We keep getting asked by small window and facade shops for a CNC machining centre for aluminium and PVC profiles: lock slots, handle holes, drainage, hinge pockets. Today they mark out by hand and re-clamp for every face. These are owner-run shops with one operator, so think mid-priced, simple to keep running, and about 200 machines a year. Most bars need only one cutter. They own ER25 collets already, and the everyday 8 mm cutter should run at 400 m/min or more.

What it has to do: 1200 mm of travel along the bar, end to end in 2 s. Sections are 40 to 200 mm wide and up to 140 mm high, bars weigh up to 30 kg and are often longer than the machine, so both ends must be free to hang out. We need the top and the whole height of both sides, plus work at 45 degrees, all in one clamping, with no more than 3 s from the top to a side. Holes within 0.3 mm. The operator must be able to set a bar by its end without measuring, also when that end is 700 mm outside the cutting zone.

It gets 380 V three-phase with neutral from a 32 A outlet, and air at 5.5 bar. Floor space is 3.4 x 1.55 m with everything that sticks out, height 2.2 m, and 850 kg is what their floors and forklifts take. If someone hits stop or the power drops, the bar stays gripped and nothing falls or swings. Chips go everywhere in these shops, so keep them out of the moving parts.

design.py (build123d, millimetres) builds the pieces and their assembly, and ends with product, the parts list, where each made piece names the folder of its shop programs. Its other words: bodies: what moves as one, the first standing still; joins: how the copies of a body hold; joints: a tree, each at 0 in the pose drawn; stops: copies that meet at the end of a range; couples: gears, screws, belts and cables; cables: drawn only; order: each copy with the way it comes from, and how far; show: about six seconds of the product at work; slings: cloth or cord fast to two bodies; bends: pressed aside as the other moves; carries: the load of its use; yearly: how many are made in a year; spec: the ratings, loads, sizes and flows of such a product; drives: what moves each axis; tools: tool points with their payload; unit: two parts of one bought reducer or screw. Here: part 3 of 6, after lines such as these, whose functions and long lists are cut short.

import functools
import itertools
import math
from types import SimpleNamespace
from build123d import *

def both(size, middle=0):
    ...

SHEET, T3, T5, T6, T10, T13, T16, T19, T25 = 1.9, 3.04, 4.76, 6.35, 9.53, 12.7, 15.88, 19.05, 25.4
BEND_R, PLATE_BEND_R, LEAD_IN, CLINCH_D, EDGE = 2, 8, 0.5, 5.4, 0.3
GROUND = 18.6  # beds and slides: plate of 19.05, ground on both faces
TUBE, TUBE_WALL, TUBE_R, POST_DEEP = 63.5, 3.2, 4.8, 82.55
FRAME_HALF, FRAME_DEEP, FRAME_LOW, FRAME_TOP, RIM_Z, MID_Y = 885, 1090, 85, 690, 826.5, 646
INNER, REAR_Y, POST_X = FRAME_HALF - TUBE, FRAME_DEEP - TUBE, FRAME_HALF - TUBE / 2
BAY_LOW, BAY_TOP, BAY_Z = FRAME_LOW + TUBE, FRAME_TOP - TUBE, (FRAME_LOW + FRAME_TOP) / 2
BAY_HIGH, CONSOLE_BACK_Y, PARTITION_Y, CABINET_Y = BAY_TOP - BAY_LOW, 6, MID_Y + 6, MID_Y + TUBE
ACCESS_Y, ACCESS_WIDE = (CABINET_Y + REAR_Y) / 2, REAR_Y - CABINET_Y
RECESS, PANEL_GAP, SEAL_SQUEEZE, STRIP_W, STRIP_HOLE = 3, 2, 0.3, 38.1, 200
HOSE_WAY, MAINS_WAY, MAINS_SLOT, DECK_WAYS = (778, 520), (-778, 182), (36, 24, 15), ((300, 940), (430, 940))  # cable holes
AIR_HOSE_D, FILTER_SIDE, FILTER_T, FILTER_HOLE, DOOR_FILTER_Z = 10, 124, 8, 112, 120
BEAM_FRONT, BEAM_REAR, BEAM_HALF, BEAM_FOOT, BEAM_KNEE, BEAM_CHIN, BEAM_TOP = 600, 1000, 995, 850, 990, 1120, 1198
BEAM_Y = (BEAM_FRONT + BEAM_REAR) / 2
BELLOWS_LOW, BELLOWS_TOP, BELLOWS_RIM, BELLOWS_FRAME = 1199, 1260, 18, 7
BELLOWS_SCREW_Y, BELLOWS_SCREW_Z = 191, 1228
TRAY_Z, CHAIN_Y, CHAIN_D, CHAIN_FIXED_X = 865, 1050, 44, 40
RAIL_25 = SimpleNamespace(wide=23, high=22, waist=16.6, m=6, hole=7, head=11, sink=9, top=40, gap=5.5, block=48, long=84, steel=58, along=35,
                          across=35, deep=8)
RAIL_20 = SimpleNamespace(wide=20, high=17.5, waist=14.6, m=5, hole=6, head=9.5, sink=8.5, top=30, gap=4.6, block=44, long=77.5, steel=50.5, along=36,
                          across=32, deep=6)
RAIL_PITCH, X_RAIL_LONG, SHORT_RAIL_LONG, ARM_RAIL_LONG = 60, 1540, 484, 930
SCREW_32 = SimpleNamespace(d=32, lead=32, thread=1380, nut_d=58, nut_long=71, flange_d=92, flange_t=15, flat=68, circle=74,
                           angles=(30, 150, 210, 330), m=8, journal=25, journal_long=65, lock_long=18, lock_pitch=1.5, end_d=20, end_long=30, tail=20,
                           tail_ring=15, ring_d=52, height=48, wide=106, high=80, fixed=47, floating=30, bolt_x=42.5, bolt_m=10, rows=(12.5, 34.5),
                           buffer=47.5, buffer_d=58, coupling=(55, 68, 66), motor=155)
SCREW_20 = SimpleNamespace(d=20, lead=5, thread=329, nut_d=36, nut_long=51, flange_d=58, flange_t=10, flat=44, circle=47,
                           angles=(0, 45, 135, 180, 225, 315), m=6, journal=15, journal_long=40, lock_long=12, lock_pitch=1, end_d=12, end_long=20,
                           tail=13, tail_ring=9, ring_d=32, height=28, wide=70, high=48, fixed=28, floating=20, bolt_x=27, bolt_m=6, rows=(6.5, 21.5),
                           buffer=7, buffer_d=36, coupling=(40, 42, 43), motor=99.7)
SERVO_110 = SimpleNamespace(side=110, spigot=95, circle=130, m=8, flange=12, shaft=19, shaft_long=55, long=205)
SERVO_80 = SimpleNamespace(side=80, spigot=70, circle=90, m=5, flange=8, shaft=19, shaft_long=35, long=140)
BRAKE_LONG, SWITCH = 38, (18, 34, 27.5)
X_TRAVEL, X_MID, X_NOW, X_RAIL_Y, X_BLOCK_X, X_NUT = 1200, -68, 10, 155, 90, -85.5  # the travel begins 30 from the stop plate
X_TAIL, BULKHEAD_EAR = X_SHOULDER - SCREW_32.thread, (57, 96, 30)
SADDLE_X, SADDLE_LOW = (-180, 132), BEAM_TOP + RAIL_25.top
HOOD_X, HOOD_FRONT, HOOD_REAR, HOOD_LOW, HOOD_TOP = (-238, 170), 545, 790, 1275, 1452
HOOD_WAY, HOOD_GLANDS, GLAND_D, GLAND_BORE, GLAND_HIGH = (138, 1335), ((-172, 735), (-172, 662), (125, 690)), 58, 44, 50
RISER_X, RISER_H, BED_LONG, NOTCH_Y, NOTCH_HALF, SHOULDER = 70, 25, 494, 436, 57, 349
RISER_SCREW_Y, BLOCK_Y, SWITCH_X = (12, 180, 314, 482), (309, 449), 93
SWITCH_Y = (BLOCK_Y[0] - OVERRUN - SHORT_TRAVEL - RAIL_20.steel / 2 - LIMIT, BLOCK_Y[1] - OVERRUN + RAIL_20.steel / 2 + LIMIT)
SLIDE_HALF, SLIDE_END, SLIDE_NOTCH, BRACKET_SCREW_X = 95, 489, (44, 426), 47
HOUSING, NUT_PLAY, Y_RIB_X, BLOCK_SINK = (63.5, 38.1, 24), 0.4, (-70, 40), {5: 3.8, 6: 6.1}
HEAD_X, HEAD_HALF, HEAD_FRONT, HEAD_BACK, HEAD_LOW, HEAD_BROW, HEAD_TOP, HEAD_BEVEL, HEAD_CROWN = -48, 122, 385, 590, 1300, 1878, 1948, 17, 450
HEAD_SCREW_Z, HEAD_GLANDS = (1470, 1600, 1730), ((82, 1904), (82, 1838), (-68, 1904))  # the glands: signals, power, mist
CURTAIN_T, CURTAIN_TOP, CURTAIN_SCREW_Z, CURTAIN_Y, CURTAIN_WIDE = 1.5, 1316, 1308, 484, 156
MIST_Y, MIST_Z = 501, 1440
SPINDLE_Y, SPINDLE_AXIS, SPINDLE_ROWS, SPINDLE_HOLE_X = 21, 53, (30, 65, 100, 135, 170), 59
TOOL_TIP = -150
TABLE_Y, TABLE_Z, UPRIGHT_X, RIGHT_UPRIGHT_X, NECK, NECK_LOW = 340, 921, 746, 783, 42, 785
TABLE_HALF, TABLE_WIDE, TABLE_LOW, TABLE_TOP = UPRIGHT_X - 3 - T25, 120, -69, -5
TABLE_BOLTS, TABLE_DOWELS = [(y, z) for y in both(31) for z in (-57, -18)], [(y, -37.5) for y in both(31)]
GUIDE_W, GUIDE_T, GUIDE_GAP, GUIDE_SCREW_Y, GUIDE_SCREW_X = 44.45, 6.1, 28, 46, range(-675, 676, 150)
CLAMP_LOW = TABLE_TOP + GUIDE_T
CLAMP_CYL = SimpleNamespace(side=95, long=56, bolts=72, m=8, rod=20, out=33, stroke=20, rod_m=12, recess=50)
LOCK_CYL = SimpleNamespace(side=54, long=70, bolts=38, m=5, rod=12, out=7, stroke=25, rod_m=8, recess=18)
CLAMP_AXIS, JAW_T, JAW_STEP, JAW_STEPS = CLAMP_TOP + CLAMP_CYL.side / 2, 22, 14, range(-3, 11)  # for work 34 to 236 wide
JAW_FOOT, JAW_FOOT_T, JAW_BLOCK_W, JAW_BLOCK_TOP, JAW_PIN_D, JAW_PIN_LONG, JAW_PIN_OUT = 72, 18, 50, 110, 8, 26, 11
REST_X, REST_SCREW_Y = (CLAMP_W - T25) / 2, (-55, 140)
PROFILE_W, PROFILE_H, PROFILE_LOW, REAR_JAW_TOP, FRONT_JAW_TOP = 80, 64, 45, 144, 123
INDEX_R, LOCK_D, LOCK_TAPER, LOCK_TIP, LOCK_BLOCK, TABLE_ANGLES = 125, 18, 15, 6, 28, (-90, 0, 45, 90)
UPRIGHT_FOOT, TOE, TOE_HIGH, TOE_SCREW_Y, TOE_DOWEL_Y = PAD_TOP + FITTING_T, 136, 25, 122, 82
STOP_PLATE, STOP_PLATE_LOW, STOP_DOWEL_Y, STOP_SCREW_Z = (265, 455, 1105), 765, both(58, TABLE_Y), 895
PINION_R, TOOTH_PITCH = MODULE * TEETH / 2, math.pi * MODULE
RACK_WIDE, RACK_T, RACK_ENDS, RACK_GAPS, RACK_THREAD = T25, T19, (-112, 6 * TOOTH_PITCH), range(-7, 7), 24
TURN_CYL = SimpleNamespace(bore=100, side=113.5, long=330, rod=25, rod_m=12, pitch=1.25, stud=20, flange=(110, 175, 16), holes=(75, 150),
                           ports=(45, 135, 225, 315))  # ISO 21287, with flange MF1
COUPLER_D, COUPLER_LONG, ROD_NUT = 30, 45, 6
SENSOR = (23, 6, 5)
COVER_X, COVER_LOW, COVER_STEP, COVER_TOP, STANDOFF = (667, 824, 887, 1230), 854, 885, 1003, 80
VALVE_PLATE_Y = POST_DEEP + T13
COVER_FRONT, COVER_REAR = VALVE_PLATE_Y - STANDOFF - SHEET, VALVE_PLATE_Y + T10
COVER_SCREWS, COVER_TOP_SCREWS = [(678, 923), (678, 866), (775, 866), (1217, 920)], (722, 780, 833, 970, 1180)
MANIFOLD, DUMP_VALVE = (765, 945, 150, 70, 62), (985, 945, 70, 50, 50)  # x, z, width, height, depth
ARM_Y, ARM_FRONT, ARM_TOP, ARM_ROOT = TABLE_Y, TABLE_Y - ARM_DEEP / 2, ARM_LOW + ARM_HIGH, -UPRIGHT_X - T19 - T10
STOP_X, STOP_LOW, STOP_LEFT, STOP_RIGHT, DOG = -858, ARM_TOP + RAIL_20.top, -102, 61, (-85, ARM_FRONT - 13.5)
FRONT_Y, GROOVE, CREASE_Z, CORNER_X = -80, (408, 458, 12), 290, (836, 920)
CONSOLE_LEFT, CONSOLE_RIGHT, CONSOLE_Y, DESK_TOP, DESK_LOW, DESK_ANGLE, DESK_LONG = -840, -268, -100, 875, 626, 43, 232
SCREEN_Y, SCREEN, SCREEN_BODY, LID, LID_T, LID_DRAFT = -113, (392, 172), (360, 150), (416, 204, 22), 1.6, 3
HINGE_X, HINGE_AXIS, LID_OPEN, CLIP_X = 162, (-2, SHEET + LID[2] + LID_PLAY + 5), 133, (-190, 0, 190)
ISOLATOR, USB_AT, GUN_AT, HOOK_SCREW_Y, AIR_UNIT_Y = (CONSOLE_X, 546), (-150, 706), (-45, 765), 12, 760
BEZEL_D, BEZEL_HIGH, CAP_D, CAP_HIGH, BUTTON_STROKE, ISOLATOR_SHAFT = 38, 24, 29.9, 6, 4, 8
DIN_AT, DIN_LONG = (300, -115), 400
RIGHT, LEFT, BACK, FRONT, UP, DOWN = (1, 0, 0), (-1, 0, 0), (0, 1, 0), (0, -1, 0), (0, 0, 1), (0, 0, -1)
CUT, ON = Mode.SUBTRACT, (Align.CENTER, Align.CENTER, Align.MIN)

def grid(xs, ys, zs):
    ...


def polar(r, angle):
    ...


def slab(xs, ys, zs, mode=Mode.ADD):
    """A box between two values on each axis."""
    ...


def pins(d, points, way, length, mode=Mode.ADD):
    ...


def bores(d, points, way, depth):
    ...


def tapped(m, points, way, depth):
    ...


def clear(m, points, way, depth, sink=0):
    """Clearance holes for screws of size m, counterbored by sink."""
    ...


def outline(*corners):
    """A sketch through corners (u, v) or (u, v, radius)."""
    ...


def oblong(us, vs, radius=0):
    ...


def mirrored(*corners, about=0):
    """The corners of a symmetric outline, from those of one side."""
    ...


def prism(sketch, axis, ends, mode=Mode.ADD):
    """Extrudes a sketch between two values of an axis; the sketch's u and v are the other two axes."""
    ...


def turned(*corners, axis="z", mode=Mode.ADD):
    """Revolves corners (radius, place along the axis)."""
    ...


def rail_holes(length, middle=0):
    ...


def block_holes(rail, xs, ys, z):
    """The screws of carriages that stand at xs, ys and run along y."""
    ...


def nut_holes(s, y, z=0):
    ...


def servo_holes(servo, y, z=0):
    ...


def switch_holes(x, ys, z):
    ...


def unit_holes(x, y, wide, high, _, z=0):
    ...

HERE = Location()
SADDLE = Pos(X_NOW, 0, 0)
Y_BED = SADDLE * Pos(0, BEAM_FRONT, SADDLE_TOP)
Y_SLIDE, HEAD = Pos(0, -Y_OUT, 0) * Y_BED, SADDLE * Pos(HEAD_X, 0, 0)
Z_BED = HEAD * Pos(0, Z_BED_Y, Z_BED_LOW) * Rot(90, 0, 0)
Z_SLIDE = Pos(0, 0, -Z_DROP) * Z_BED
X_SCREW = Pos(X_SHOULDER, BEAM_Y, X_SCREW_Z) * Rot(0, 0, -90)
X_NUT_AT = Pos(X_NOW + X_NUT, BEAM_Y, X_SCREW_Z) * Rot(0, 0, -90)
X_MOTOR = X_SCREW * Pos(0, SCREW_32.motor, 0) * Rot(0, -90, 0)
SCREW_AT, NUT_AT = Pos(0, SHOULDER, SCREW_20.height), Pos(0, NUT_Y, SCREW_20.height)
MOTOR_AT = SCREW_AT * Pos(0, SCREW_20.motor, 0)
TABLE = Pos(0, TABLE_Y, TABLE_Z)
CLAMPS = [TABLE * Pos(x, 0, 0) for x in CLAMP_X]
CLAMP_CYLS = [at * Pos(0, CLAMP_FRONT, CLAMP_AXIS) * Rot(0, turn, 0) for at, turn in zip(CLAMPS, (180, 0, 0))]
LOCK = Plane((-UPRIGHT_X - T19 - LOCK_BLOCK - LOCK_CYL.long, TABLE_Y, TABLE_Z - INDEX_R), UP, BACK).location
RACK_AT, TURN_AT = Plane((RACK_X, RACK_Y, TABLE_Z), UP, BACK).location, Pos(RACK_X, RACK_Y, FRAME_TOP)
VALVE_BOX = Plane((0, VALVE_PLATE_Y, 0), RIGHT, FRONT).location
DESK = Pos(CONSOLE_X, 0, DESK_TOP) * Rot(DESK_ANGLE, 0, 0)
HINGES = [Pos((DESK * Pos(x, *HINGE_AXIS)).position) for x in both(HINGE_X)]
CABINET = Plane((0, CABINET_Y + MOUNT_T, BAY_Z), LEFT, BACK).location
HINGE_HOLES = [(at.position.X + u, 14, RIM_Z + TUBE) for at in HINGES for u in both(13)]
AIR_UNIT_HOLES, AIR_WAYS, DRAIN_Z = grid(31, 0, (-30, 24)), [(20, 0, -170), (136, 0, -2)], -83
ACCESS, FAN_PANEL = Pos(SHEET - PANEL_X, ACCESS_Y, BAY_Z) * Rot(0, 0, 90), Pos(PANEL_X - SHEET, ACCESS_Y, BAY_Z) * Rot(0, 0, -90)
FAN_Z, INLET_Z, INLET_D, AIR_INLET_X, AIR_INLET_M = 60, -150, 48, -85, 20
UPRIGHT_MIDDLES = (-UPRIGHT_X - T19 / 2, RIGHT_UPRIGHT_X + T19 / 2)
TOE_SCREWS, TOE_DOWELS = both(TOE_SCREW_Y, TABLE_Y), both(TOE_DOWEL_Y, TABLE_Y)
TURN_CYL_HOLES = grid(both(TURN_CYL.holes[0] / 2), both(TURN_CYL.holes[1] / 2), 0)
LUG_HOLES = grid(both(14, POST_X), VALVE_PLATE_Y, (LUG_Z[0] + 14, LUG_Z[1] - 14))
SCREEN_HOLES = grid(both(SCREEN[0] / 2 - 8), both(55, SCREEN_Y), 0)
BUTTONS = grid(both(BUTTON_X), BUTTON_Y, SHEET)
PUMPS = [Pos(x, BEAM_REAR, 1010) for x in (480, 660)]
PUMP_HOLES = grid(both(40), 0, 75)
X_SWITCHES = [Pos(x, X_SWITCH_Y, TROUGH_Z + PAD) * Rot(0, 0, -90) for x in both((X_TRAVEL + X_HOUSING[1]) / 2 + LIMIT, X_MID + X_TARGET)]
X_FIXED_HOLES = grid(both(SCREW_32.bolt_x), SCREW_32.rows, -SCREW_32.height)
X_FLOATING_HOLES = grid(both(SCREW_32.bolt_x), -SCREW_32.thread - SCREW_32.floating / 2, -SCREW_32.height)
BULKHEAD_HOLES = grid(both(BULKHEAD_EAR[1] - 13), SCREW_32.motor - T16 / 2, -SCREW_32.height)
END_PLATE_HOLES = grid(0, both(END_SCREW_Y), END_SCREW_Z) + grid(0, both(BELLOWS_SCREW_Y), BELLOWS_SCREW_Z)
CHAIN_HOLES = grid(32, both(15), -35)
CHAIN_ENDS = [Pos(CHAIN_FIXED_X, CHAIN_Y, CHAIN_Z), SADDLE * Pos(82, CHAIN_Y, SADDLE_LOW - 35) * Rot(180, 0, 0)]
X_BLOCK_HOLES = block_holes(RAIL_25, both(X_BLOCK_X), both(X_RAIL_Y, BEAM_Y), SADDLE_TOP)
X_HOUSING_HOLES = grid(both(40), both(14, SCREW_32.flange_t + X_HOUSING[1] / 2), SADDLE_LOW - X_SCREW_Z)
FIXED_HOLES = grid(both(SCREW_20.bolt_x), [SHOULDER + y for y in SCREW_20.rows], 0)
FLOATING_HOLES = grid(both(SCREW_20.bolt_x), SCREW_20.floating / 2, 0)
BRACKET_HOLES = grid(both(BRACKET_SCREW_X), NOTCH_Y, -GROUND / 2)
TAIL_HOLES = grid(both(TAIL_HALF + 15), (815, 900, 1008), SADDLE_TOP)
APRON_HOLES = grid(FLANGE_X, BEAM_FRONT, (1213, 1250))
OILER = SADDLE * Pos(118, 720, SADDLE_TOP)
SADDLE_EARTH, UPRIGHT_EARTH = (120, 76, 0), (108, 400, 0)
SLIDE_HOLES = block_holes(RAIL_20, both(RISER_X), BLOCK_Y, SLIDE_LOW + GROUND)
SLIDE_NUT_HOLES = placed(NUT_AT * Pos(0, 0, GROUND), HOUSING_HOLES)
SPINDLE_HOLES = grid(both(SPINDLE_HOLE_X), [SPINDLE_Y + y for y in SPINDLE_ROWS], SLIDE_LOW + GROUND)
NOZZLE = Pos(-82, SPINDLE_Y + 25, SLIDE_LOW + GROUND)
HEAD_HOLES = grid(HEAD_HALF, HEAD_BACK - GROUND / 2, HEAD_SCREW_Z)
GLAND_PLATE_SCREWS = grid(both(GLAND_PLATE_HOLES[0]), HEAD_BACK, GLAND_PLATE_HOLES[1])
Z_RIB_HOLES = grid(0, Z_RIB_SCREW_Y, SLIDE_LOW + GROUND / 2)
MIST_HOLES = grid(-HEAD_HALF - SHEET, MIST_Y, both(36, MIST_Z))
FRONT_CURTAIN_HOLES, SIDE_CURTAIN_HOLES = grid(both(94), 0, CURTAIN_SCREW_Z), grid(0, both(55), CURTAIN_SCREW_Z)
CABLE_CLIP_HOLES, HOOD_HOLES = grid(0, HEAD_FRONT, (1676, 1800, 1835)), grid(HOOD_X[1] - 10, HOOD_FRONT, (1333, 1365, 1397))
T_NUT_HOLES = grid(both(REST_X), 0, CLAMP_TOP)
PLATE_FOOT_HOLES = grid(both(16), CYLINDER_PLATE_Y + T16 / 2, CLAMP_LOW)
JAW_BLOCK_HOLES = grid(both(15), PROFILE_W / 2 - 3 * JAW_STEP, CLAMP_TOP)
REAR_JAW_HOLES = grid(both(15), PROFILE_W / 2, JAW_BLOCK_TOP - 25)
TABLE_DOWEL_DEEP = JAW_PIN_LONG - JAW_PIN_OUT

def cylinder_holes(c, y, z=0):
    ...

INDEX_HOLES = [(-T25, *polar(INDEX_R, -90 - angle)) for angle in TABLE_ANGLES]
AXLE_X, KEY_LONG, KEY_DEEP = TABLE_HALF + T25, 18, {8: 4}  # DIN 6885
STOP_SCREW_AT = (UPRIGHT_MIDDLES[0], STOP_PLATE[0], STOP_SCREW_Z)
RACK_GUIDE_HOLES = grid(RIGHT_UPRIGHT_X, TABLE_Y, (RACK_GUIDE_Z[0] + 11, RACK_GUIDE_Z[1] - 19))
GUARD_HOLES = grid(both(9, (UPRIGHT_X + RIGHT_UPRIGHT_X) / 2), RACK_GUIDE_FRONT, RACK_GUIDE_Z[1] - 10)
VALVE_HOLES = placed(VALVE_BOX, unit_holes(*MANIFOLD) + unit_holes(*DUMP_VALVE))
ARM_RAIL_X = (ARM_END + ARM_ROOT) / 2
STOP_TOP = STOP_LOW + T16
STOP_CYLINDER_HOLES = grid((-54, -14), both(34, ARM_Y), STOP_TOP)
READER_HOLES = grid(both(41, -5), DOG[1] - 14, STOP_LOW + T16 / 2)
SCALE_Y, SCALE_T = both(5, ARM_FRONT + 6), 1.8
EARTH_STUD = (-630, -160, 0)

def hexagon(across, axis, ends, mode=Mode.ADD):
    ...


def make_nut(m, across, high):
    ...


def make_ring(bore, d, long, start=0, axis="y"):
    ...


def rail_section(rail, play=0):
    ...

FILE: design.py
def make_carriage(rail):
    with BuildPart() as carriage:
        slab(both(rail.block / 2), both(rail.steel / 2), (rail.gap, rail.top))
        slab(both(rail.block / 2 - 0.7), both(rail.long / 2), (rail.gap, rail.top - 1.3))
        prism(rail_section(rail, 0.05), "y", both(rail.long / 2), CUT)
        tapped(rail.m, block_holes(rail, 0, 0, rail.top), DOWN, rail.deep)
    return carriage.part


def make_ball_screw(s):
    lock, end, far = s.journal_long, s.journal_long + s.end_long, -s.thread - s.tail
    with BuildPart() as screw:  # the fixed bearing's shoulder is at 0
        turned((0, far), (s.journal / 2, far), (s.journal / 2, -s.thread), (s.d / 2, -s.thread), (s.d / 2, 0), (s.journal / 2, 0),
               (s.journal / 2, lock), (s.end_d / 2, lock), (s.end_d / 2, end - LEAD_IN), (s.end_d / 2 - LEAD_IN, end), (0, end), axis="y")
    return screw.part


def make_ball_nut(s):
    with BuildPart() as nut:
        pins(s.flange_d, [(0, 0, 0)], BACK, s.flange_t)
        slab(both(s.flange_d), (0, s.flange_t), both(s.flat / 2), Mode.INTERSECT)
        pins(s.nut_d, [(0, 0, 0)], BACK, s.nut_long)
        bores(s.d + 0.4, [(0, 0, 0)], BACK, s.nut_long)
        clear(s.m, nut_holes(s, 0), BACK, s.flange_t)
    return nut.part


def make_support(s, fixed):
    """A BK or BF housing, with its bearings' outer rings, balls and seals."""
    ys, rows = ((0, s.fixed), s.rows) if fixed else ((-s.thread - s.floating, -s.thread), [-s.thread - s.floating / 2])
    top, shoulder = s.high - s.height, 0.85 * s.high - s.height
    with BuildPart() as housing:
        prism(outline(*mirrored((s.wide / 2, -s.height), (s.wide / 2, shoulder), (s.bolt_x - s.bolt_m - 2, shoulder),
                                (s.bolt_x - s.bolt_m - 2, top))), "y", ys)
        bores(s.d + 3.1, [(0, ys[0], 0)], BACK, ys[1] - ys[0])
        clear(s.bolt_m, grid(both(s.bolt_x), rows, shoulder), DOWN, s.high)
    return housing.part


def make_support_sleeve(s, fixed):
    """The inner rings of a support's bearings, with their collars."""
    return make_ring(s.journal, s.d + 3, s.fixed, 0) if fixed else make_ring(s.journal, s.d + 3, s.tail_ring, -s.thread - s.tail_ring)


def make_lock_nut(s):
    with BuildPart() as nut:
        prism(oblong(both(0.8 * s.journal), both(0.8 * s.journal), 0.3 * s.journal), "y", (s.fixed + 0.5, s.journal_long - 1))
        pins(1.4 * s.journal, [(0, s.fixed, 0)], BACK, 0.5)
        bores(s.journal, [(0, s.fixed, 0)], BACK, s.lock_long)
    return nut.part


def make_buffer(s):
    return make_ring(s.d + 4, s.buffer_d, s.buffer)


def make_coupling(s, servo):
    d, start, long = s.coupling
    step, r = s.journal_long + s.end_long + 2, d / 2
    waist = [(r, start + 0.36 * long), (r - 3, start + 0.36 * long), (r - 3, start + 0.64 * long), (r, start + 0.64 * long)]
    with BuildPart() as coupling:
        turned((s.end_d / 2, start), (r, start), *waist, (r, start + long), (servo.shaft / 2, start + long), (servo.shaft / 2, step),
               (s.end_d / 2, step), axis="y")
        for ys in ((start, start + 0.3 * long), (start + 0.7 * long, start + long)):
            slab(both(0.75), ys, (0, r), CUT)
            bores(0.18 * d, [(4, sum(ys) / 2, 0.66 * r)], RIGHT, r)
    return coupling.part


def plug_seats(servo, brake=0):
    """Where the power and the encoder lead plug in."""
    return [(0, servo.long + brake - y, servo.side / 2 + 20) for y in (62, 20)]


def make_servo(servo, brake=0):
    half, long = servo.side / 2, servo.long + brake
    relief = 2 * half - servo.circle / math.sqrt(2) + 1.7 * servo.m + 2
    body = [(half, relief / 2 - half), (half, half - relief / 2), (half - relief / 2, half - relief / 2), (half - relief / 2, half)]
    with BuildPart() as motor:
        prism(oblong(both(half), both(half), 5), "y", (0, servo.flange))
        prism(outline(*mirrored((half - relief / 2, -half), (half - relief / 2, relief / 2 - half), *body)), "y", (servo.flange, long - 36))
        pins(servo.side - 4, [(0, long - 36, 0)], BACK, 36)
        pins(servo.spigot, [(0, 0, 0)], FRONT, 3)
        pins(22, plug_seats(servo, brake), DOWN, 24)
        bores(servo.shaft + 6.1, [(0, -3, 0)], BACK, 18)
        bores(0.56 * servo.side + 1, [(0, 15, 0)], BACK, servo.long - 60)
        clear(servo.m, servo_holes(servo, 0), BACK, servo.flange)
    return motor.part

def make_rotor(servo):
    r, core = servo.shaft / 2, 0.28 * servo.side
    with BuildPart() as rotor:
        turned((0, -servo.shaft_long), (r - LEAD_IN, -servo.shaft_long), (r, LEAD_IN - servo.shaft_long), (r, -3), (r + 3, -3), (r + 3, 15.1),
               (core, 15.1), (core, servo.long - 45.1), (0, servo.long - 45.1), axis="y")
    return rotor.part


def make_switch():
    wide, long, high = SWITCH
    with BuildPart() as switch:
        slab(both(wide / 2), both(long / 2), (0, high - 10))
        slab(both(wide / 2), both(4), (0, high))
        clear(3, switch_holes(0, [0], 0), UP, high)
    return switch.part


def bellows_section(inset, thick):
    half, top = BEAM_Y - BEAM_FRONT - inset, BELLOWS_TOP - inset
    return outline(*mirrored((half - thick, top - thick), (half - thick, BELLOWS_LOW), (half, BELLOWS_LOW), (half, top)))


def make_bellows(start, end, folds, deep):
    step = (end - start - 2 * BELLOWS_FRAME) / (2 * folds)
    with BuildPart() as bellows:
        loft([bellows_section(deep * (k % 2), 2).moved(Plane.YZ.offset(start + BELLOWS_FRAME + k * step).location) for k in range(2 * folds + 1)],
             ruled=True)
    return bellows.part


BELLOWS_HOLES = grid(0, both(BELLOWS_SCREW_Y), BELLOWS_SCREW_Z)


def make_bellows_frame():
    with BuildPart() as frame:
        prism(bellows_section(0, BELLOWS_RIM), "x", (0, BELLOWS_FRAME))
        tapped(5, BELLOWS_HOLES, RIGHT, BELLOWS_FRAME)
    return frame.part


def make_chain_end():
    with BuildPart() as end:
        slab((0, 18), both(30), (-35, 30))
        slab((0, 42), both(30), (-35, -30))
        bores(CHAIN_D + 2, [(0, 0, 0)], RIGHT, 18)
        clear(4, CHAIN_HOLES, UP, 5)
    return end.part


# ---- Bought: spindle, from the middle of its body's lower face

SPINDLE_PLUG = (0, -25, 272)


def make_spindle():
    with BuildPart() as body:
        prism(outline(*mirrored((67, SPINDLE_AXIS), (67, SPINDLE_AXIS - 11), (51, SPINDLE_AXIS - 11), (51, -47), (47, -51))), "z", (0, 190.5))
        prism(oblong(both(49), both(49), 12), "z", (190.5, 227))
        pins(16, [SPINDLE_PLUG], DOWN, 45)
        pins(30, [(*SPINDLE_PLUG[:2], 227)], UP, 33)
        turned((0, 0), (50, 0), (50, -12), (47, -12), (47, -30), (43, -34), (26, -34), (26, -50), (0, -50))
        slab(both(32), (-57, -51), (4, 44))
        slab(both(24), both(2, -51), (60, 190.5), CUT)
        pins(18, [(0, -49, 85)], FRONT, 5)
        bores(9, [(0, -54, 85)], BACK, 5)
        bores(6, grid(both(23), -57, 19), BACK, 1)
        bores(32.1, [(0, 0, -50)], UP, 70)
        bores(47, [(0, 0, 20)], UP, 150)
        clear(8, grid(both(SPINDLE_HOLE_X), SPINDLE_AXIS, SPINDLE_ROWS), FRONT, 11)
    return body.part


def make_spindle_shaft():
    with BuildPart() as shaft:  # ER25: thread M32 x 1.5, taper 16 degrees
        turned((12.5, -96), (16, -96), (16, -72), (25, -72), (25, -58), (21, -52), (16, -52), (16, 20.1), (23, 20.1), (23, 169.9), (0, 169.9),
               (0, -52), (9, -52), (9, -71.1))
    return shaft.part


def make_collet():
    with BuildPart() as collet:
        turned((8, -104), (10.5, -104), (12.5, -100), (12.5, -96), (9, -71.1), (8, -71.1))
        with Locations((0, 0, -104)):
            with PolarLocations(10, 6):
                Box(8, 0.8, 26, align=ON, mode=CUT)
    return collet.part


def make_collet_nut():
    with BuildPart() as nut:
        turned((10.5, -104), (17, -104), (21, -99), (21, -82), (19, -79), (16, -79), (16, -98), (12.5, -98), (12.5, -100))
    return nut.part


def make_cutter():
    with BuildPart() as cutter:
        turned((0, TOOL_TIP + 1), (4, TOOL_TIP), (4, -128), (8, -124), (8, -72), (0, -72))
        slab((0, 5), (0.5, 5), (TOOL_TIP, -130), CUT)
        slab((-5, 0), (-5, -0.5), (TOOL_TIP, -130), CUT)
    return cutter.part


NOZZLE_PATH = [(0, -18, 12), (4, -50, 8), (37, -75, -4), (74, -100, 8), (82, -133, 26)]  # it ends behind the tool, clear of the stop plate


def make_mist_nozzle():
    with BuildPart() as nozzle:
        slab(both(10), both(20), (0, 6))
        slab(both(8), both(7), (0, 22))
        slab(both(8), (-22, 0), (11, 22))
        for a, b, d in zip(NOZZLE_PATH, NOZZLE_PATH[1:], (11, 11, 11, 6)):
            pins(d, [a], Vector(b) - Vector(a), (Vector(b) - Vector(a)).length)
        with Locations(*NOZZLE_PATH[1:-1]):
            Sphere(7.5)
        clear(4, grid(0, both(14), 0), UP, 6)
        bores(8, grid(0, both(14), 6), UP, 20)
    return nozzle.part


# ---- Bought: air


def cylinder_ports(c):
    return [(-c.side / 2, y, 0) for y in (11, c.long - 11)]


def make_cylinder(c):
    with BuildPart() as body:  # the rear face is at 0, the rod comes out toward +y
        prism(outline(*mirrored(*[(c.side / 2 - u, v * (c.side / 2 - 4 + u)) for u, v in ((4, -1), (0, -1), (0, 1), (4, 1))])), "y", (0, c.long))
        bores(c.recess, [(0, 0, 0)], BACK, 6)
        bores(c.rod + 0.1, [(0, c.long, 0)], FRONT, 12)
        bores(0.8 * c.side - 10, [(0, 16, 0)], BACK, c.long - 28)
        clear(c.m, cylinder_holes(c, 0), BACK, c.long, c.m + 1)
        bores(9.73, cylinder_ports(c), RIGHT, 7.5)
    return body.part


def make_clamp_cylinder():
    with BuildPart() as body:
        add(make_cylinder(CLAMP_CYL))
        for z in both(CLAMP_CYL.side / 2):
            slab(both(9), (0, CLAMP_CYL.long), both(3, z), CUT)
    return body.part


def make_piston(c, out):
    """Piston and rod, drawn out by so much."""
    r, face, end = 0.4 * c.side - 5.05, 16 + out, c.long + c.out
    with BuildPart() as piston:
        turned((0, face), (r, face), (r, face + c.long - 28 - c.stroke), (c.rod / 2, face + c.long - 28 - c.stroke), (c.rod / 2, end), (0, end),
               axis="y")
        tapped(c.rod_m, [(0, end, 0)], FRONT, 1.6 * c.rod_m)
    return piston.part


def make_elbow():
    with BuildPart() as elbow:  # G1/8, into +x; the tube leaves downward
        pins(9.73, [(0, 0, 0)], RIGHT, 6)
        hexagon(15, "x", (-7, 0))
        pins(14, [(-7, 0, 0)], LEFT, 17)
        pins(16, [(-17, 0, 9)], DOWN, 34)
    return elbow.part


def make_clamp_elbow():
    with BuildPart() as elbow:  # a pilot tube joins the heads of a clamp's two
        add(make_elbow())
        slab((-23, -11), both(6), (8, 21))
    return elbow.part


RACK_TRAVEL = math.radians(PINION_R)  # for a degree of the table
TURN_STROKE, TURN_PISTON_Z = 180 * RACK_TRAVEL, -82
TURN_PORTS = grid(-TURN_CYL.side / 2, 0, [-z for z in TURN_CYL.ports])
TURN_SENSORS = [(14 * (-1) ** k, TURN_CYL.side / 2, TURN_PISTON_Z + angle * RACK_TRAVEL) for k, angle in enumerate(TABLE_ANGLES)]
LOCK_SENSORS = [(8 * side, LOCK_CYL.long / 2 + side * LOCK_CYL.stroke / 2, -LOCK_CYL.side / 2) for side in both(1)]


def make_sensor():
    long, wide, high = SENSOR
    with BuildPart() as sensor:
        slab(both(long / 2), both(wide / 2), (0, high))
    return sensor.part


def make_lock_cylinder():
    with BuildPart() as body:
        add(make_cylinder(LOCK_CYL))
        for x, _, z in LOCK_SENSORS:
            slab(both(SENSOR[1] / 2, x), (0, LOCK_CYL.long), (z, z + SENSOR[2]), CUT)
    return body.part


def make_turn_cylinder():
    c, (wide, long, thick) = TURN_CYL, TURN_CYL.flange
    with BuildPart() as body:
        prism(oblong(both(wide / 2), both(long / 2), 6), "z", (-thick, 0))
        prism(oblong(both(c.side / 2), both(c.side / 2), 9), "z", (-thick - c.long, -thick))
        for x, y, _ in TURN_SENSORS[:2]:
            slab(both(SENSOR[1] / 2, x), (y - SENSOR[2], y), (-thick - c.long, -thick), CUT)
        bores(c.rod + 0.1, [(0, 0, 0)], DOWN, -TURN_PISTON_Z)
        bores(c.bore, [(0, 0, TURN_PISTON_Z - TURN_STROKE / 2 - 8)], UP, TURN_STROKE + 16)
        bores(9.73, TURN_PORTS, RIGHT, 6.5)
        clear(12, TURN_CYL_HOLES, DOWN, thick)
    return body.part


RACK_FOOT = TABLE_Z + RACK_ENDS[0] - FRAME_TOP
COUPLER_TOP = RACK_FOOT - ROD_NUT - 1  # the rack is screwed up or down to bring the index plate's bushes before the pin, and locked by the nut
ROD_SHOULDER, COUPLER_STUD = COUPLER_TOP - COUPLER_LONG, 24


def make_turn_piston():
    c, r, z = TURN_CYL, TURN_CYL.bore / 2 - 0.05, TURN_PISTON_Z
    with BuildPart() as piston:
        turned((0, ROD_SHOULDER + c.stud), (c.rod_m / 2, ROD_SHOULDER + c.stud), (c.rod_m / 2, ROD_SHOULDER), (c.rod / 2, ROD_SHOULDER),
               (c.rod / 2, z + 8), (r, z + 8), (r, z - 8), (0, z - 8))
    return piston.part


def make_rod_coupler():
    m, r = TURN_CYL.rod_m, COUPLER_D / 2
    with BuildPart() as coupler:
        turned((0, ROD_SHOULDER), (r - 3, ROD_SHOULDER), (r - 3, ROD_SHOULDER + 14), (r, ROD_SHOULDER + 16), (r, COUPLER_TOP), (m / 2, COUPLER_TOP),
               (m / 2, COUPLER_TOP + COUPLER_STUD), (0, COUPLER_TOP + COUPLER_STUD))
        tapped(m, [(0, 0, ROD_SHOULDER)], UP, TURN_CYL.stud + 3)
    return coupler.part


STOP_RODS, STOP_STROKE = grid(0, both(14, ARM_Y - 12), STOP_TOP + 13), 10
STOP_BODY, STOP_HALF = (-62, 28), 42


def make_stop_cylinder():
    with BuildPart() as body:
        slab(STOP_BODY, both(STOP_HALF, ARM_Y), (STOP_TOP, STOP_TOP + 26))
        prism(oblong(both(50, ARM_Y), (STOP_TOP - 1, STOP_TOP + 30)) - oblong(both(STOP_HALF - 1.5, ARM_Y), (STOP_TOP - 1, STOP_TOP + 24.5)), "x",
              (-45, -42), CUT)
        bores(10.1, [(STOP_BODY[1], y, z) for _, y, z in STOP_RODS], LEFT, 22 + STOP_STROKE)
        clear(5, [(x, y, z + 26) for x, y, z in STOP_CYLINDER_HOLES], DOWN, 26, 6)
    return body.part


def make_stop_head():
    face = STOP_BODY[1] + STOP_STROKE
    with BuildPart() as head:
        slab((face, STOP_RIGHT), both(STOP_HALF, ARM_Y), (STOP_TOP + 1, STOP_TOP + 26))
        pins(10, [(face, y, z) for _, y, z in STOP_RODS], LEFT, 22 + STOP_STROKE)
        pins(12, [(STOP_RIGHT, ARM_Y - 12, STOP_TOP + 18)], RIGHT, 9)
    return head.part


def make_scale_band():
    with BuildPart() as band:
        slab(both(ARM_RAIL_LONG / 2, ARM_RAIL_X), SCALE_Y, (ARM_TOP, ARM_TOP + SCALE_T))
    return band.part


def make_scale_reader():
    back, low = READER_HOLES[0][1], ARM_TOP + SCALE_T + 1
    with BuildPart() as reader:  # its foot, with the sensor, reaches under the stop's plate to the band
        slab(both(34, -5), (back - 22, back), (STOP_TOP - 48, STOP_TOP))
        slab(both(47, -5), (back - 3, back), (STOP_LOW + 2, STOP_TOP - 2))
        slab(both(10, -5), (back - 1, SCALE_Y[1]), (low, low + 12))
        slab(both(26, -5), (back - 22, back - 21), (STOP_TOP - 36, STOP_TOP - 14), CUT)
        clear(4, READER_HOLES, FRONT, 3)
    return reader.part


def make_lever_stud():
    with BuildPart() as stud:
        turned((0, -32), (4, -32), (4, 0), (9, 0), (11, 38), (0, 38))
    return stud.part


def make_lever():
    with BuildPart() as lever:
        turned((0, 38), (12, 38), (12, 50), (9, 54), (0, 54))
        prism(outline((0, 39), (0, 53), (-72, 75, 4), (-82, 72, 4), (-78, 63, 3), (-66, 64)), "y", both(6))
    return lever.part


def make_air_unit():
    with BuildPart() as unit:  # y points out from the wall
        slab(both(15, 31), (0, 3), (-38, 32))
        slab(both(15, 31), (0, 14), (-14, 12))
        for x in (0, 62):
            slab(both(26, x), (12, 66), (-16, 12))
            with Locations((x, 39, 12)):
                Cone(25, 17, 22, align=ON)
        slab((-40, 100), both(9, 39), (-11, 7))
        bores(44, grid((0, 62), 39, -16), UP, 8)
        for x, d in ((0, 30), (62, 18)):
            bores(d, [(x, 39, 34)], DOWN, 5)
        clear(4, AIR_UNIT_HOLES, BACK, 3)
    return unit.part


def make_air_inlet():
    with BuildPart() as inlet:
        turned((0, -16), (AIR_INLET_M / 2, -16), (AIR_INLET_M / 2, 0), (6, 0), (6, 46), (4, 48), (6, 50), (3.6, 60), (0, 60))
        hexagon(24, "z", (0, 34))
        slab(both(5), (0, 20), (12, 22))
        slab(both(5), (17, 21), (6, 50))
    return inlet.part


def make_air_bowl():
    with BuildPart() as bowl:
        turned((0, -146), (5, -146), (5, -124), (12, -122), (22, -112, 8), (22, -8), (19, -8), (19, -108), (0, -118))
    return bowl.part


def make_regulator_knob():
    with BuildPart() as knob:
        turned((0, 0), (15, 0), (15, 5), (17, 5), (15, 24), (15, 29), (16, 29), (16, 40, 3), (0, 40))
    return knob.part


def make_filter_bowl():
    with BuildPart() as bowl:
        add(make_air_bowl())
        bores(6, [(0, 0, DRAIN_Z)], BACK, 22)
    return bowl.part


def make_drain_knob():
    with BuildPart() as knob:  # from the axis of its bowl
        turned((0, 18), (3, 18), (3, 22), (6, 22), (6, 28), (9, 28), (9, 35, 2), (0, 35), axis="y")
    return knob.part


def make_knob(d, high):
    with BuildPart() as knob:
        turned((0, 0), (d / 2, 0), (d / 2, high, d / 8), (0, high))
    return knob.part


def make_mist_valve():
    with BuildPart() as valve:  # x points out from the wall
        slab((0, 3), both(11), both(44))
        prism(oblong((0, 30), both(16), 5), "z", both(28))
        pins(14, [(18, 0, -96)], UP, 170)
        with Locations((18, 0, -102)):
            Sphere(10)
        clear(4, grid(0, 0, both(36)), RIGHT, 3)
        bores(9, grid(3, 0, both(36)), RIGHT, 30)
    return valve.part


def make_gun_hook():
    with BuildPart() as hook:
        slab((0, 3), both(HOOK_SCREW_Y + 7), both(10))
        slab((0, 40), both(4), (-3, 3))
        slab((36, 40), both(4), (0, 12))
        clear(4, grid(0, both(HOOK_SCREW_Y), 0), RIGHT, 3)
    return hook.part


GUN, GUN_INLET, GUN_TIP = Pos(CORNER_X[1], *GUN_AT), (34, 0, -206), Plane((35, 0, 54), z_dir=(-0.55, 0, 0.83)).location


def make_blow_gun():
    with BuildPart() as gun:
        prism(outline((22, -196, 3), (46, -196, 3), (47, -112), (56, -96), (74, -116, 5), (86, -108, 5), (66, -80), (62, -48), (66, -26, 6),
                      (54, -18), (38, -18), (28, -24, 4), (18, -60, 8), (21, -112)), "y", both(11))
        slab((26, 35), both(9), (-30, 8))
        slab((24, 36), both(4.3), (-15, 3), CUT)
        bores(5, [(58, -11, -27)], BACK, 22)
        pins(8, [(44, -12, -51)], BACK, 24)
        for z in range(-160, -120, 6):
            slab((20, 48), both(12), (z, z + 3))
        pins(14, [GUN_INLET], UP, 10)
    return gun.part


def make_gun_nozzle():
    with BuildPart() as nozzle:
        with BuildLine(Plane.XZ) as path:
            Spline((47, -18), (48, 20), (35, 54), tangents=((0, 1), (-0.55, 0.83)))
        with BuildSketch(Plane.XY.offset(-18)):
            with Locations((47, 0)):
                Circle(4)
        sweep(path=path.wire())
    return nozzle.part


def ribbed(path, d, pitch):
    """A corrugated conduit along a path."""
    count = round(path.length / pitch)
    rings = [Plane(path @ (k / count), x_dir=(path % (k / count)).cross(path.normal()), z_dir=path % (k / count)) for k in range(count + 1)]
    for inset, mode in ((0, Mode.ADD), (2, CUT)):
        add(Solid.make_loft([Wire.make_circle(d / 2 - inset - 3 * (k % 2), at) for k, at in enumerate(rings)], ruled=True), mode=mode)


def make_gland_nut(d):
    return make_nut(d, d + 10, 6)


def make_mains_inlet():
    with BuildPart() as inlet:  # IEC 60309, 32 A, five poles
        prism(oblong(both(37.5), both(37.5), 6), "z", (0, 6))
        turned((0, -35), (INLET_D / 2, -35), (INLET_D / 2, 0), (35, 0), (35, 56), (31.7, 56), (31.7, 10), (0, 10))
        pins(6, [(*polar(15.15, 72 * k - 90), 10) for k in range(5)], UP, 45)
        clear(4, grid(both(30), both(30), 0), UP, 6)
    return inlet.part


def make_gland():
    with BuildPart() as gland:
        turned((GLAND_BORE / 2, -10), (GLAND_BORE / 2 + 3, -10), (GLAND_BORE / 2 + 3, 0), (GLAND_D / 2 + 2, 0), (GLAND_D / 2 + 2, 8),
               (GLAND_D / 2, 8), (GLAND_D / 2, GLAND_HIGH, 3), (GLAND_BORE / 2, GLAND_HIGH))
    return gland.part


SLEEVE_R, SLEEVE_TURN, SLEEVE_RUN, SLEEVE_WAY = 90, 42, 130, -12


def make_conduit_sleeve():
    with BuildPart() as sleeve:
        with BuildLine(Plane.XZ) as path:
            JernArc((0, 0), (0, 1), SLEEVE_R, -SLEEVE_TURN)
            PolarLine((SLEEVE_R - polar(SLEEVE_R, SLEEVE_TURN)[0], polar(SLEEVE_R, SLEEVE_TURN)[1]), SLEEVE_RUN, 90 - SLEEVE_TURN)
        ribbed(path.wire(), GLAND_D - 2, 6)
    return sleeve.part


# ---- Bought: controls and switchgear


def make_bezel(d, high):
    floor = high - CAP_HIGH - BUTTON_STROKE
    with BuildPart() as bezel:  # a 22 mm panel unit: its front
        turned((0, -14), (11, -14), (11, 0), (d / 2, 0), (d / 2, high, 1.5), (d / 2 - 4, high), (d / 2 - 4, floor), (0, floor))
    return bezel.part


def make_contact_block(wide, long, deep, shaft=0):
    with BuildPart() as block:  # with the ring that screws onto the barrel
        pins(29, [(0, 0, -SHEET)], DOWN, 6)
        slab(both(wide / 2), both(long / 2), (-SHEET - deep, -SHEET - 6))
        bores(22, [(0, 0, 0)], DOWN, 15)
        if shaft:
            bores(shaft + 0.1, [(0, 0, 0)], DOWN, 30.1)
    return block.part


def make_mushroom():
    stem = CAP_D / 2
    with BuildPart() as head:
        turned((0, 0), (stem, 0), (stem, 10.5), (24, 10.5), (24, 23, 5), (0, 26))
    return head.part


def make_isolator_plate():
    with BuildPart() as plate:
        prism(oblong(both(43), both(41), 6), "z", (0, 7))
        turned((0, -14), (11, -14), (11, 7), (38, 7), (35, 14), (0, 14))
        bores(ISOLATOR_SHAFT + 0.1, [(0, 0, 14)], DOWN, 28)
    return plate.part


def make_isolator_knob():
    r = ISOLATOR_SHAFT / 2
    with BuildPart() as knob:
        turned((0, -30), (r, -30), (r, 14.1), (31, 14.1), (31, 26, 4), (0, 26))
        prism(oblong(both(8), (-31, 22), 6), "z", (20, 44))
    return knob.part


def make_screen():
    with BuildPart() as screen:
        prism(oblong(both(SCREEN[0] / 2), both(SCREEN[1] / 2, SCREEN_Y), 4), "z", (SHEET, SHEET + 10))
        slab(both(SCREEN_BODY[0] / 2), both(SCREEN_BODY[1] / 2, SCREEN_Y), (-32, SHEET))
        slab(both(150), both(66, SCREEN_Y), (SHEET + 8, SHEET + 10), CUT)
        tapped(4, [(x, y, SHEET) for x, y, _ in SCREEN_HOLES], UP, 8)
    return screen.part


def make_display():
    with BuildPart() as display:
        slab(both(150), both(66, SCREEN_Y), (SHEET + 8, SHEET + 9.5))
    return display.part


def make_lid_bumper():
    with BuildPart() as bumper:
        turned((0, 0), (4, 0), (3.35, -3), (0, -3))
    return bumper.part


def make_hinge_leaf():
    drop = HINGES[0].position.Z - RIM_Z - TUBE
    with BuildPart() as leaf:  # from the middle of its pin
        prism(outline((5.2, -drop), (47, -drop), (47, 0, 2), (11, 0), (7, 12), (0, 12), (0, 5.2), (5.2, 5.2)), "x", both(22))
        for x in (-22, 10):
            slab((x, x + 12), (0, 6), (-drop, 0))
            pins(10, [(x, 0, 0)], RIGHT, 12)
        pins(4, [(-22, 0, 0)], RIGHT, 44)
        clear(4, grid(both(13), HINGE_HOLES[0][1] - HINGES[0].position.Y, 0), DOWN, drop)
    return leaf.part


def make_hinge_flap():
    with BuildPart() as flap:
        slab(both(22), (-32, -5.2), (-5, 0))
        slab(both(9.95), (-6, 0), (-5, 0))
        pins(10, [(-9.95, 0, 0)], RIGHT, 19.9)
        bores(4, [(-22, 0, 0)], RIGHT, 44)
        clear(4, grid(both(13), -22, 0), DOWN, 5)
    return flap.part


def make_unit(unit):
    """A cased unit for the mounting plate, with its feet, vents and terminal strip."""
    _, _, wide, high, deep = unit
    with BuildPart() as case:
        slab(both(wide / 2), both(high / 2), (0, deep))
        slab(both(wide / 2), both(high / 2 + 13), (0, 2))
        with Locations((0, 0.2 * high, deep)):
            with GridLocations(1, 7, 1, int(high / 20)):
                Box(0.6 * wide, 3, 4, mode=CUT)
        slab(both(0.4 * wide), (-high / 2, 18 - high / 2), (deep, deep + 12))
        clear(4, unit_holes(0, 0, wide, high, deep), UP, 2)
    return case.part


def make_manifold():
    _, _, wide, high, deep = MANIFOLD
    with BuildPart() as manifold:  # its ports face down, and its supplies and silencers are in the right end plate
        slab(both(wide / 2), both(high / 2 + 13), (0, 2))
        slab(both(wide / 2), both(high / 2), (0, 32))
        for x in VALVE_X:
            slab(both(7, x), both(high / 2), (32, deep))
        pins(14, [PRESSURE_SWITCH], DOWN, 30)
        clear(4, unit_holes(0, 0, wide, high, deep), UP, 2)
    return manifold.part


VALVE_X, PRESSURE_SWITCH = [16 * k - 62 for k in range(8)], (66, 20, 60)


def make_dump_valve():
    _, _, wide, high, deep = DUMP_VALVE
    with BuildPart() as valve:  # with its coil and silencer
        slab(both(wide / 2), both(high / 2 + 13), (0, 2))
        slab(both(wide / 2), both(high / 2), (0, deep))
        pins(24, [(0, 0, deep)], UP, 22)
        pins(22, [(wide / 2, 0, deep / 2)], RIGHT, 60)
        clear(4, unit_holes(0, 0, wide, high, deep), UP, 2)
    return valve.part


def make_din_rail():
    with BuildPart() as rail:  # EN 60715, 35 x 7.5
        prism(outline(*mirrored((13.5, 0), (13.5, 6.5), (17.5, 6.5), (17.5, 7.5), (12.5, 7.5), (12.5, 1))), "x", both(DIN_LONG / 2))
        clear(4, grid(both(DIN_LONG / 2 - 10), 0, 0), UP, 1)
    return rail.part


def make_din_unit(wide, high, deep):
    with BuildPart() as unit:
        prism(outline(*mirrored((high / 2, 3), (high / 2, 0.65 * deep), (22, 0.65 * deep), (22, deep))), "x", both(wide / 2))
        prism(outline(*mirrored((17, 3), (17, 6.45), (17.55, 6.45), (17.55, 7.5))), "x", both(wide / 2), CUT)
    return unit.part


def make_fan():
    with BuildPart() as fan:
        prism(oblong(both(60), both(60), 6), "y", (-38, 0))
        bores(114, [(0, 0, 0)], FRONT, 38)
        pins(44, [(0, -4, 0)], FRONT, 30)
        for turn in range(0, 180, 60):
            add(Solid.make_box(116, 22, 2).moved(Rot(0, turn, 0) * Pos(-58, -30, -1)))
        tapped(4, grid(both(52.5), 0, both(52.5)), FRONT, 12)
    return fan.part


def make_pump():
    with BuildPart() as pump:
        slab(both(52), (0, 3), (0, 85))
        prism(oblong(both(48), (3, 88), 10), "z", (10, 62))
        prism(oblong(both(45), (6, 85), 14), "z", (-110, 10))
        clear(4, PUMP_HOLES, BACK, 3)
    return pump.part


def make_oil_block():
    with BuildPart() as block:
        slab(both(9), both(31), (0, 16))
        pins(8, grid(0, (-12, 0, 12), 16), UP, 8)
        clear(4, grid(0, both(24), 0), UP, 16)
    return block.part


# ---- Screws: the size of each fixing, and where its screws stand; all but those of covers and jaws are set in thread locker


def aim(points, way, sink=0, at=HERE):
    """Screws that are driven along way, their heads so far beyond the points."""
    return [at * Plane(Vector(p) + Vector(way) * sink, z_dir=-Vector(way)).location for p in points]


def on_each(frames, places):
    return [at * place for at in frames for place in places]


def facing(point, way):
    return Plane(point, z_dir=way).location


ABOUT, ALONG_X = Rot(0, 0, 180), Rot(0, 0, -90)
BEDS, SLIDES = (Y_BED, Z_BED), (Y_SLIDE, Z_SLIDE)
DOORS = [Pos(x, FRAME_DEEP - RECESS - SHEET, BAY_Z) for x in both(INNER / 2)]
BAYS = [(ACCESS, ACCESS_WIDE), (FAN_PANEL, ACCESS_WIDE), *[(at, INNER) for at in DOORS]]
BAY_STRIPS = [at * Pos(x, -T6 / 2, 0) for at, wide in BAYS for x in both((wide - STRIP_W) / 2)]
WELD_STUDS = [Pos(780, 690, BAY_LOW), *[at * facing((60, 0, -210), FRONT) for at, _ in BAYS]]
EARTH_STUDS = [CABINET * Pos(EARTH_STUD), Y_BED * Pos(SADDLE_EARTH), Z_BED * Pos(UPRIGHT_EARTH)]
END_PLATES = [Pos(0, BEAM_Y, 0) * turn * Pos(BEAM_HALF, 0, 0) for turn in (ABOUT, HERE)]
X_RAILS = [Pos(X_MID, y, BEAM_TOP) * ALONG_X for y in both(X_RAIL_Y, BEAM_Y)]
SHORT_RAILS = [Pos(x, BED_LONG / 2, RISER_H) for x in both(RISER_X)]
ARM_RAIL = Pos(ARM_RAIL_X, ARM_Y, ARM_TOP) * ALONG_X
SIDE_CURTAINS = [HEAD * Pos(0, CURTAIN_Y, 0) * turn * Pos(HEAD_HALF + SHEET, 0, 0) for turn in (ABOUT, HERE)]
FRONT_CURTAIN, MIST_VALVE = HEAD * Pos(0, HEAD_FRONT, 0), HEAD * Pos(-HEAD_HALF - SHEET, MIST_Y, MIST_Z) * ABOUT
TOP_GLANDS = [SADDLE * Pos(*p, HOOD_TOP) for p in HOOD_GLANDS]
BACK_GLANDS = [HEAD * Pos(x, HEAD_BACK + T3, z) * Rot(-90, 0, 0) for x, z in HEAD_GLANDS]
SLEEVE = TOP_GLANDS[0] * Pos(0, 0, GLAND_HIGH) * Rot(0, 0, SLEEVE_WAY)
BELLOWS_X = [(-BEAM_HALF, X_NOW + SADDLE_X[0] - T10), (X_NOW + SADDLE_X[1] + T10, BEAM_HALF)]
INLET, AIR_INLET = [FAN_PANEL * Pos(x, SHEET, INLET_Z) * Rot(-90, 0, 0) for x in (0, AIR_INLET_X)]
AXLES = [TABLE * turn * Pos(AXLE_X, 0, 0) for turn in (ABOUT, HERE)]
TABLE_BEARINGS = [at * facing((x - AXLE_X, 0, 0), RIGHT) for at, x in zip(AXLES, (UPRIGHT_X, RIGHT_UPRIGHT_X))]
LOCK_BUSHES = [TABLE * Pos(-TABLE_HALF, 0, 0) * facing(p, RIGHT) for p in INDEX_HOLES]
LOCK_BUSHES += [facing((-UPRIGHT_X, TABLE_Y, TABLE_Z - INDEX_R), LEFT)]
TOE_TOP = UPRIGHT_FOOT + TOE_HIGH
DOWEL_TOPS = grid(UPRIGHT_MIDDLES, TOE_DOWELS, TOE_TOP) + grid(UPRIGHT_MIDDLES[0], STOP_DOWEL_Y, NECK_LOW)
CLAMP_ELBOWS = [at * Pos(p) * Rot(turn, 0, 0) for at, turn in zip(CLAMP_CYLS, (180, 0, 0)) for p in cylinder_ports(CLAMP_CYL)]
TURN_ELBOWS = [TURN_AT * Pos(p) * Rot(-90, 0, 0) for p in TURN_PORTS]
LOCK_ELBOWS = [LOCK * Pos(p) * Rot(180, 0, 0) for p in cylinder_ports(LOCK_CYL)]
MANIFOLD_AT, DUMP_AT = [VALVE_BOX * Pos(*unit[:2], 0) for unit in (MANIFOLD, DUMP_VALVE)]
FILTERS = [FAN_PANEL * Pos(0, 0, FAN_Z), *[at * Pos(0, 0, DOOR_FILTER_Z) for at in DOORS]]
SLOT_GROMMETS = [Plane((MAINS_WAY[0], y + SHEET, MAINS_WAY[1]), RIGHT, BACK).location for y in (CONSOLE_BACK_Y, PARTITION_Y)]
LID_AT, FLAPS = DESK * Pos(0, SCREEN_Y, SHEET), [DESK * Pos(x, *HINGE_AXIS) for x in both(HINGE_X)]
SWITCHGEAR = [*[DESK * Pos(p) for p in BUTTONS], facing((CONSOLE_RIGHT, *USB_AT), RIGHT),
              Plane((ISOLATOR[0], CONSOLE_Y, ISOLATOR[1]), RIGHT, FRONT).location]
STOP_BUTTON, RED_BUTTON, BLUE_BUTTON, GREEN_BUTTON, USB_SOCKET, MAIN_SWITCH = SWITCHGEAR
BRANCHES = ("X", "Y", "Z", "24 V")
DIN_UNITS = {"breaker": (70, 82, 76), **dict.fromkeys(BRANCHES, (17.5, 82, 76)), "contactor": (45, 78, 88), "relay": (22.5, 98, 112),
             "terminals": (90, 58, 48)}
DIN_X = dict(zip(DIN_UNITS, (DIN_AT[0] + x for x in (-140, -92, -74, -56, -38, 0, 40, 105))))
SIDE_SCREWS = [(side, (-side, 0, 0)) for side in both(1)]
TABLE_PINS = [at for side, way in SIDE_SCREWS for at in aim([(side * TABLE_HALF, *p) for p in TABLE_DOWELS], way, TABLE_DOWEL_DEEP, TABLE)]


def rail_screws(rail, length):
    return aim(grid(0, rail_holes(length), rail.high), DOWN, rail.sink)


def support_screws(s, holes):
    return aim(holes, DOWN, -0.85 * s.high)


SCREWS = {
    "Panel screw": ("ISO7380 M5x8", [p for at, wide in BAYS for p in aim(grid(both((wide - STRIP_W) / 2), SHEET, both(STRIP_HOLE)), FRONT, 0, at)]),
    "End plate screw": ("ISO7380 M5x10", on_each(END_PLATES, aim(END_PLATE_HOLES, LEFT, -T3))),
    "X rail screw": ("ISO4762 M6x20", on_each(X_RAILS, rail_screws(RAIL_25, X_RAIL_LONG))),
    "X support screw": ("ISO4762 M10x80", on_each([X_SCREW], support_screws(SCREW_32, X_FIXED_HOLES + X_FLOATING_HOLES))),
    "Bulkhead screw": ("ISO4762 M8x40", aim(BULKHEAD_HOLES, DOWN, -BULKHEAD_EAR[2], X_SCREW)),

    "X servo screw": ("ISO4762 M8x25", aim(servo_holes(SERVO_110, SERVO_110.flange), FRONT, 0, X_MOTOR)),
    "X switch screw": ("ISO4762 M3x22", on_each(X_SWITCHES, aim(switch_holes(0, [0], SWITCH[2] - 10), DOWN))),
    "X nut screw": ("ISO4762 M8x30", aim(nut_holes(SCREW_32, 0), BACK, 0, X_NUT_AT)),
    "Saddle screw": ("ISO4762 M6x20", aim(X_BLOCK_HOLES, DOWN, BLOCK_SINK[RAIL_25.m], SADDLE)),
    "X housing screw": ("ISO4762 M8x25", aim(X_HOUSING_HOLES, DOWN, 9 - GROUND, X_NUT_AT)),
    "Bellows screw": ("ISO7380 M5x16", [p for side, x in zip(both(1), SADDLE_X)
                                        for p in aim(grid(x, both(BELLOWS_SCREW_Y, BEAM_Y), BELLOWS_SCREW_Z), (side, 0, 0), 0, SADDLE)]),
    "Apron screw": ("ISO7380 M4x10", aim(APRON_HOLES, BACK, -T3, SADDLE)),
    "Tray screw": ("ISO4762 M4x10", aim(CHAIN_HOLES, DOWN, -5, CHAIN_ENDS[0])),
    "Chain screw": ("ISO4762 M4x10", aim(CHAIN_HOLES, DOWN, -5, CHAIN_ENDS[1])),
    "Oil block screw": ("ISO4762 M4x25", aim(grid(0, both(24), 16), DOWN, 0, OILER)),
    "Pump screw": ("ISO7380 M4x8", on_each(PUMPS, aim(PUMP_HOLES, FRONT, -3))),
    "Riser screw": ("ISO4762 M6x30", on_each(BEDS, aim(grid(both(RISER_X), RISER_SCREW_Y, RISER_H), DOWN, 7))),
    "Short rail screw": ("ISO4762 M5x20", on_each(BEDS, on_each(SHORT_RAILS, rail_screws(RAIL_20, SHORT_RAIL_LONG)))),
    "Support screw": ("ISO4762 M6x50", on_each(BEDS, support_screws(SCREW_20, FIXED_HOLES + FLOATING_HOLES))),
    "Bracket screw": ("ISO4762 M6x25", on_each(BEDS, aim(BRACKET_HOLES, FRONT, -T13))),
    "Servo screw": ("ISO4762 M5x20", on_each(BEDS, aim(servo_holes(SERVO_80, SERVO_80.flange), FRONT, 0, MOTOR_AT))),
    "Switch screw": ("ISO4762 M3x22", on_each(BEDS, aim(switch_holes(SWITCH_X, SWITCH_Y, SWITCH[2] - 10), DOWN))),
    "Nut screw": ("ISO4762 M6x20", on_each(SLIDES, aim(nut_holes(SCREW_20, 0), BACK, 0, NUT_AT))),
    "Slide screw": ("ISO4762 M5x20", on_each(SLIDES, aim(SLIDE_HOLES, DOWN, BLOCK_SINK[RAIL_20.m]))),
    "Housing screw": ("ISO4762 M6x30", on_each(SLIDES, aim(SLIDE_NUT_HOLES, DOWN))),
    "Z rib screw": ("ISO4762 M6x20", [p for side, way in SIDE_SCREWS
                                      for p in aim(Z_RIB_HOLES, way, -T10, Z_SLIDE * Pos(side * SLIDE_HALF, 0, 0))]),
    "Spindle screw": ("ISO4762 M8x25", aim(SPINDLE_HOLES, DOWN, -11, Z_SLIDE)),
    "Nozzle screw": ("ISO4762 M4x20", aim(grid(0, both(14), 6), DOWN, 0, Z_SLIDE * NOZZLE)),
    "Hood screw": ("ISO7380 M4x6", aim(HOOD_HOLES, BACK, 0, SADDLE)),
    "Tail screw": ("ISO7380 M5x10", aim(TAIL_HOLES, DOWN, -SHEET, SADDLE)),
    "Head screw": ("ISO7380 M5x10", [p for side, way in SIDE_SCREWS for p in aim([(side * x, y, z) for x, y, z in HEAD_HOLES], way, -SHEET, HEAD)]),
    "Gland plate screw": ("ISO7380 M5x12", aim(GLAND_PLATE_SCREWS, FRONT, -T3, HEAD)),
    "Cable rail screw": ("ISO7380 M4x6", aim(CABLE_CLIP_HOLES, BACK, 0, HEAD)),
    "Curtain screw": ("ISO7380 M4x6", on_each(SIDE_CURTAINS, aim(SIDE_CURTAIN_HOLES, LEFT, -CURTAIN_T)) + aim(FRONT_CURTAIN_HOLES, BACK, -CURTAIN_T,
        FRONT_CURTAIN)),
    "Mist valve screw": ("ISO7380 M4x8", aim(MIST_HOLES, RIGHT, -3, HEAD)),
    "Guide screw": ("ISO10642 M6x16", aim(grid(GUIDE_SCREW_X, both(GUIDE_SCREW_Y), CLAMP_LOW), DOWN, 0.1, TABLE)),
    "Flange screw": ("ISO4762 M8x35", [p for side, way in SIDE_SCREWS
                                       for p in aim([(side * (TABLE_HALF + T25), *q) for q in TABLE_BOLTS], way, 9, TABLE)]),
    "Upright screw": ("ISO4762 M10x55", aim(grid(UPRIGHT_MIDDLES, TOE_SCREWS, TOE_TOP), DOWN)),
    "Stop plate screw": ("ISO7380 M6x35", aim([(STOP_SCREW_AT[0], TABLE_Y - NECK, STOP_SCREW_Z)], BACK, -35)),
    "Rest screw": ("ISO4762 M10x45", on_each(CLAMPS, aim([(x, y, PROFILE_LOW) for x, y, _ in T_NUT_HOLES], DOWN, 12.5))),
    "Rest end screw": ("ISO4762 M6x35", on_each(CLAMPS, aim(grid(both(REST_X), REST_SCREW_Y, PROFILE_LOW), DOWN, 7))),
    "Plate foot screw": ("ISO4762 M8x30", on_each(CLAMPS, aim(PLATE_FOOT_HOLES, UP))),
    "Cylinder screw": ("ISO4762 M8x60", on_each(CLAMP_CYLS, aim(cylinder_holes(CLAMP_CYL, 0), BACK, CLAMP_CYL.m + 1))),
    "Front jaw screw": ("ISO4762 M12x25", on_each(CLAMPS, aim([(0, -PROFILE_W / 2, CLAMP_AXIS)], FRONT, 13))),
    "Jaw block screw": ("ISO4762 M8x30", on_each(CLAMPS, aim(JAW_BLOCK_HOLES, DOWN, -JAW_FOOT_T))),
    "Rear jaw screw": ("ISO4762 M8x25", on_each(CLAMPS, aim(REAR_JAW_HOLES, BACK, 9))),
    "Lock screw": ("ISO4762 M5x100", aim(cylinder_holes(LOCK_CYL, 0), BACK, LOCK_CYL.m + 1, LOCK)),
    "Rack guide screw": ("ISO4762 M10x35", aim(RACK_GUIDE_HOLES, LEFT, -T19)),  # class 12.9, on bare faces
    "Guard screw": ("ISO7380 M4x8", aim(GUARD_HOLES, BACK, -SHEET)),
    "Turn cylinder screw": ("ISO4762 M12x30", aim(TURN_CYL_HOLES, UP, -TURN_CYL.flange[2], TURN_AT)),
    "Valve plate screw": ("ISO4762 M8x20", aim(LUG_HOLES, FRONT, -T10)),
    "Valve screw": ("ISO7380 M4x8", aim(VALVE_HOLES, BACK, -2)),
    "Cover screw": ("ISO7380 M4x8", aim([(x, COVER_FRONT, z) for x, z in COVER_SCREWS], BACK)
                    + aim(grid(COVER_TOP_SCREWS, VALVE_PLATE_Y + T10 / 2, COVER_TOP), DOWN)),
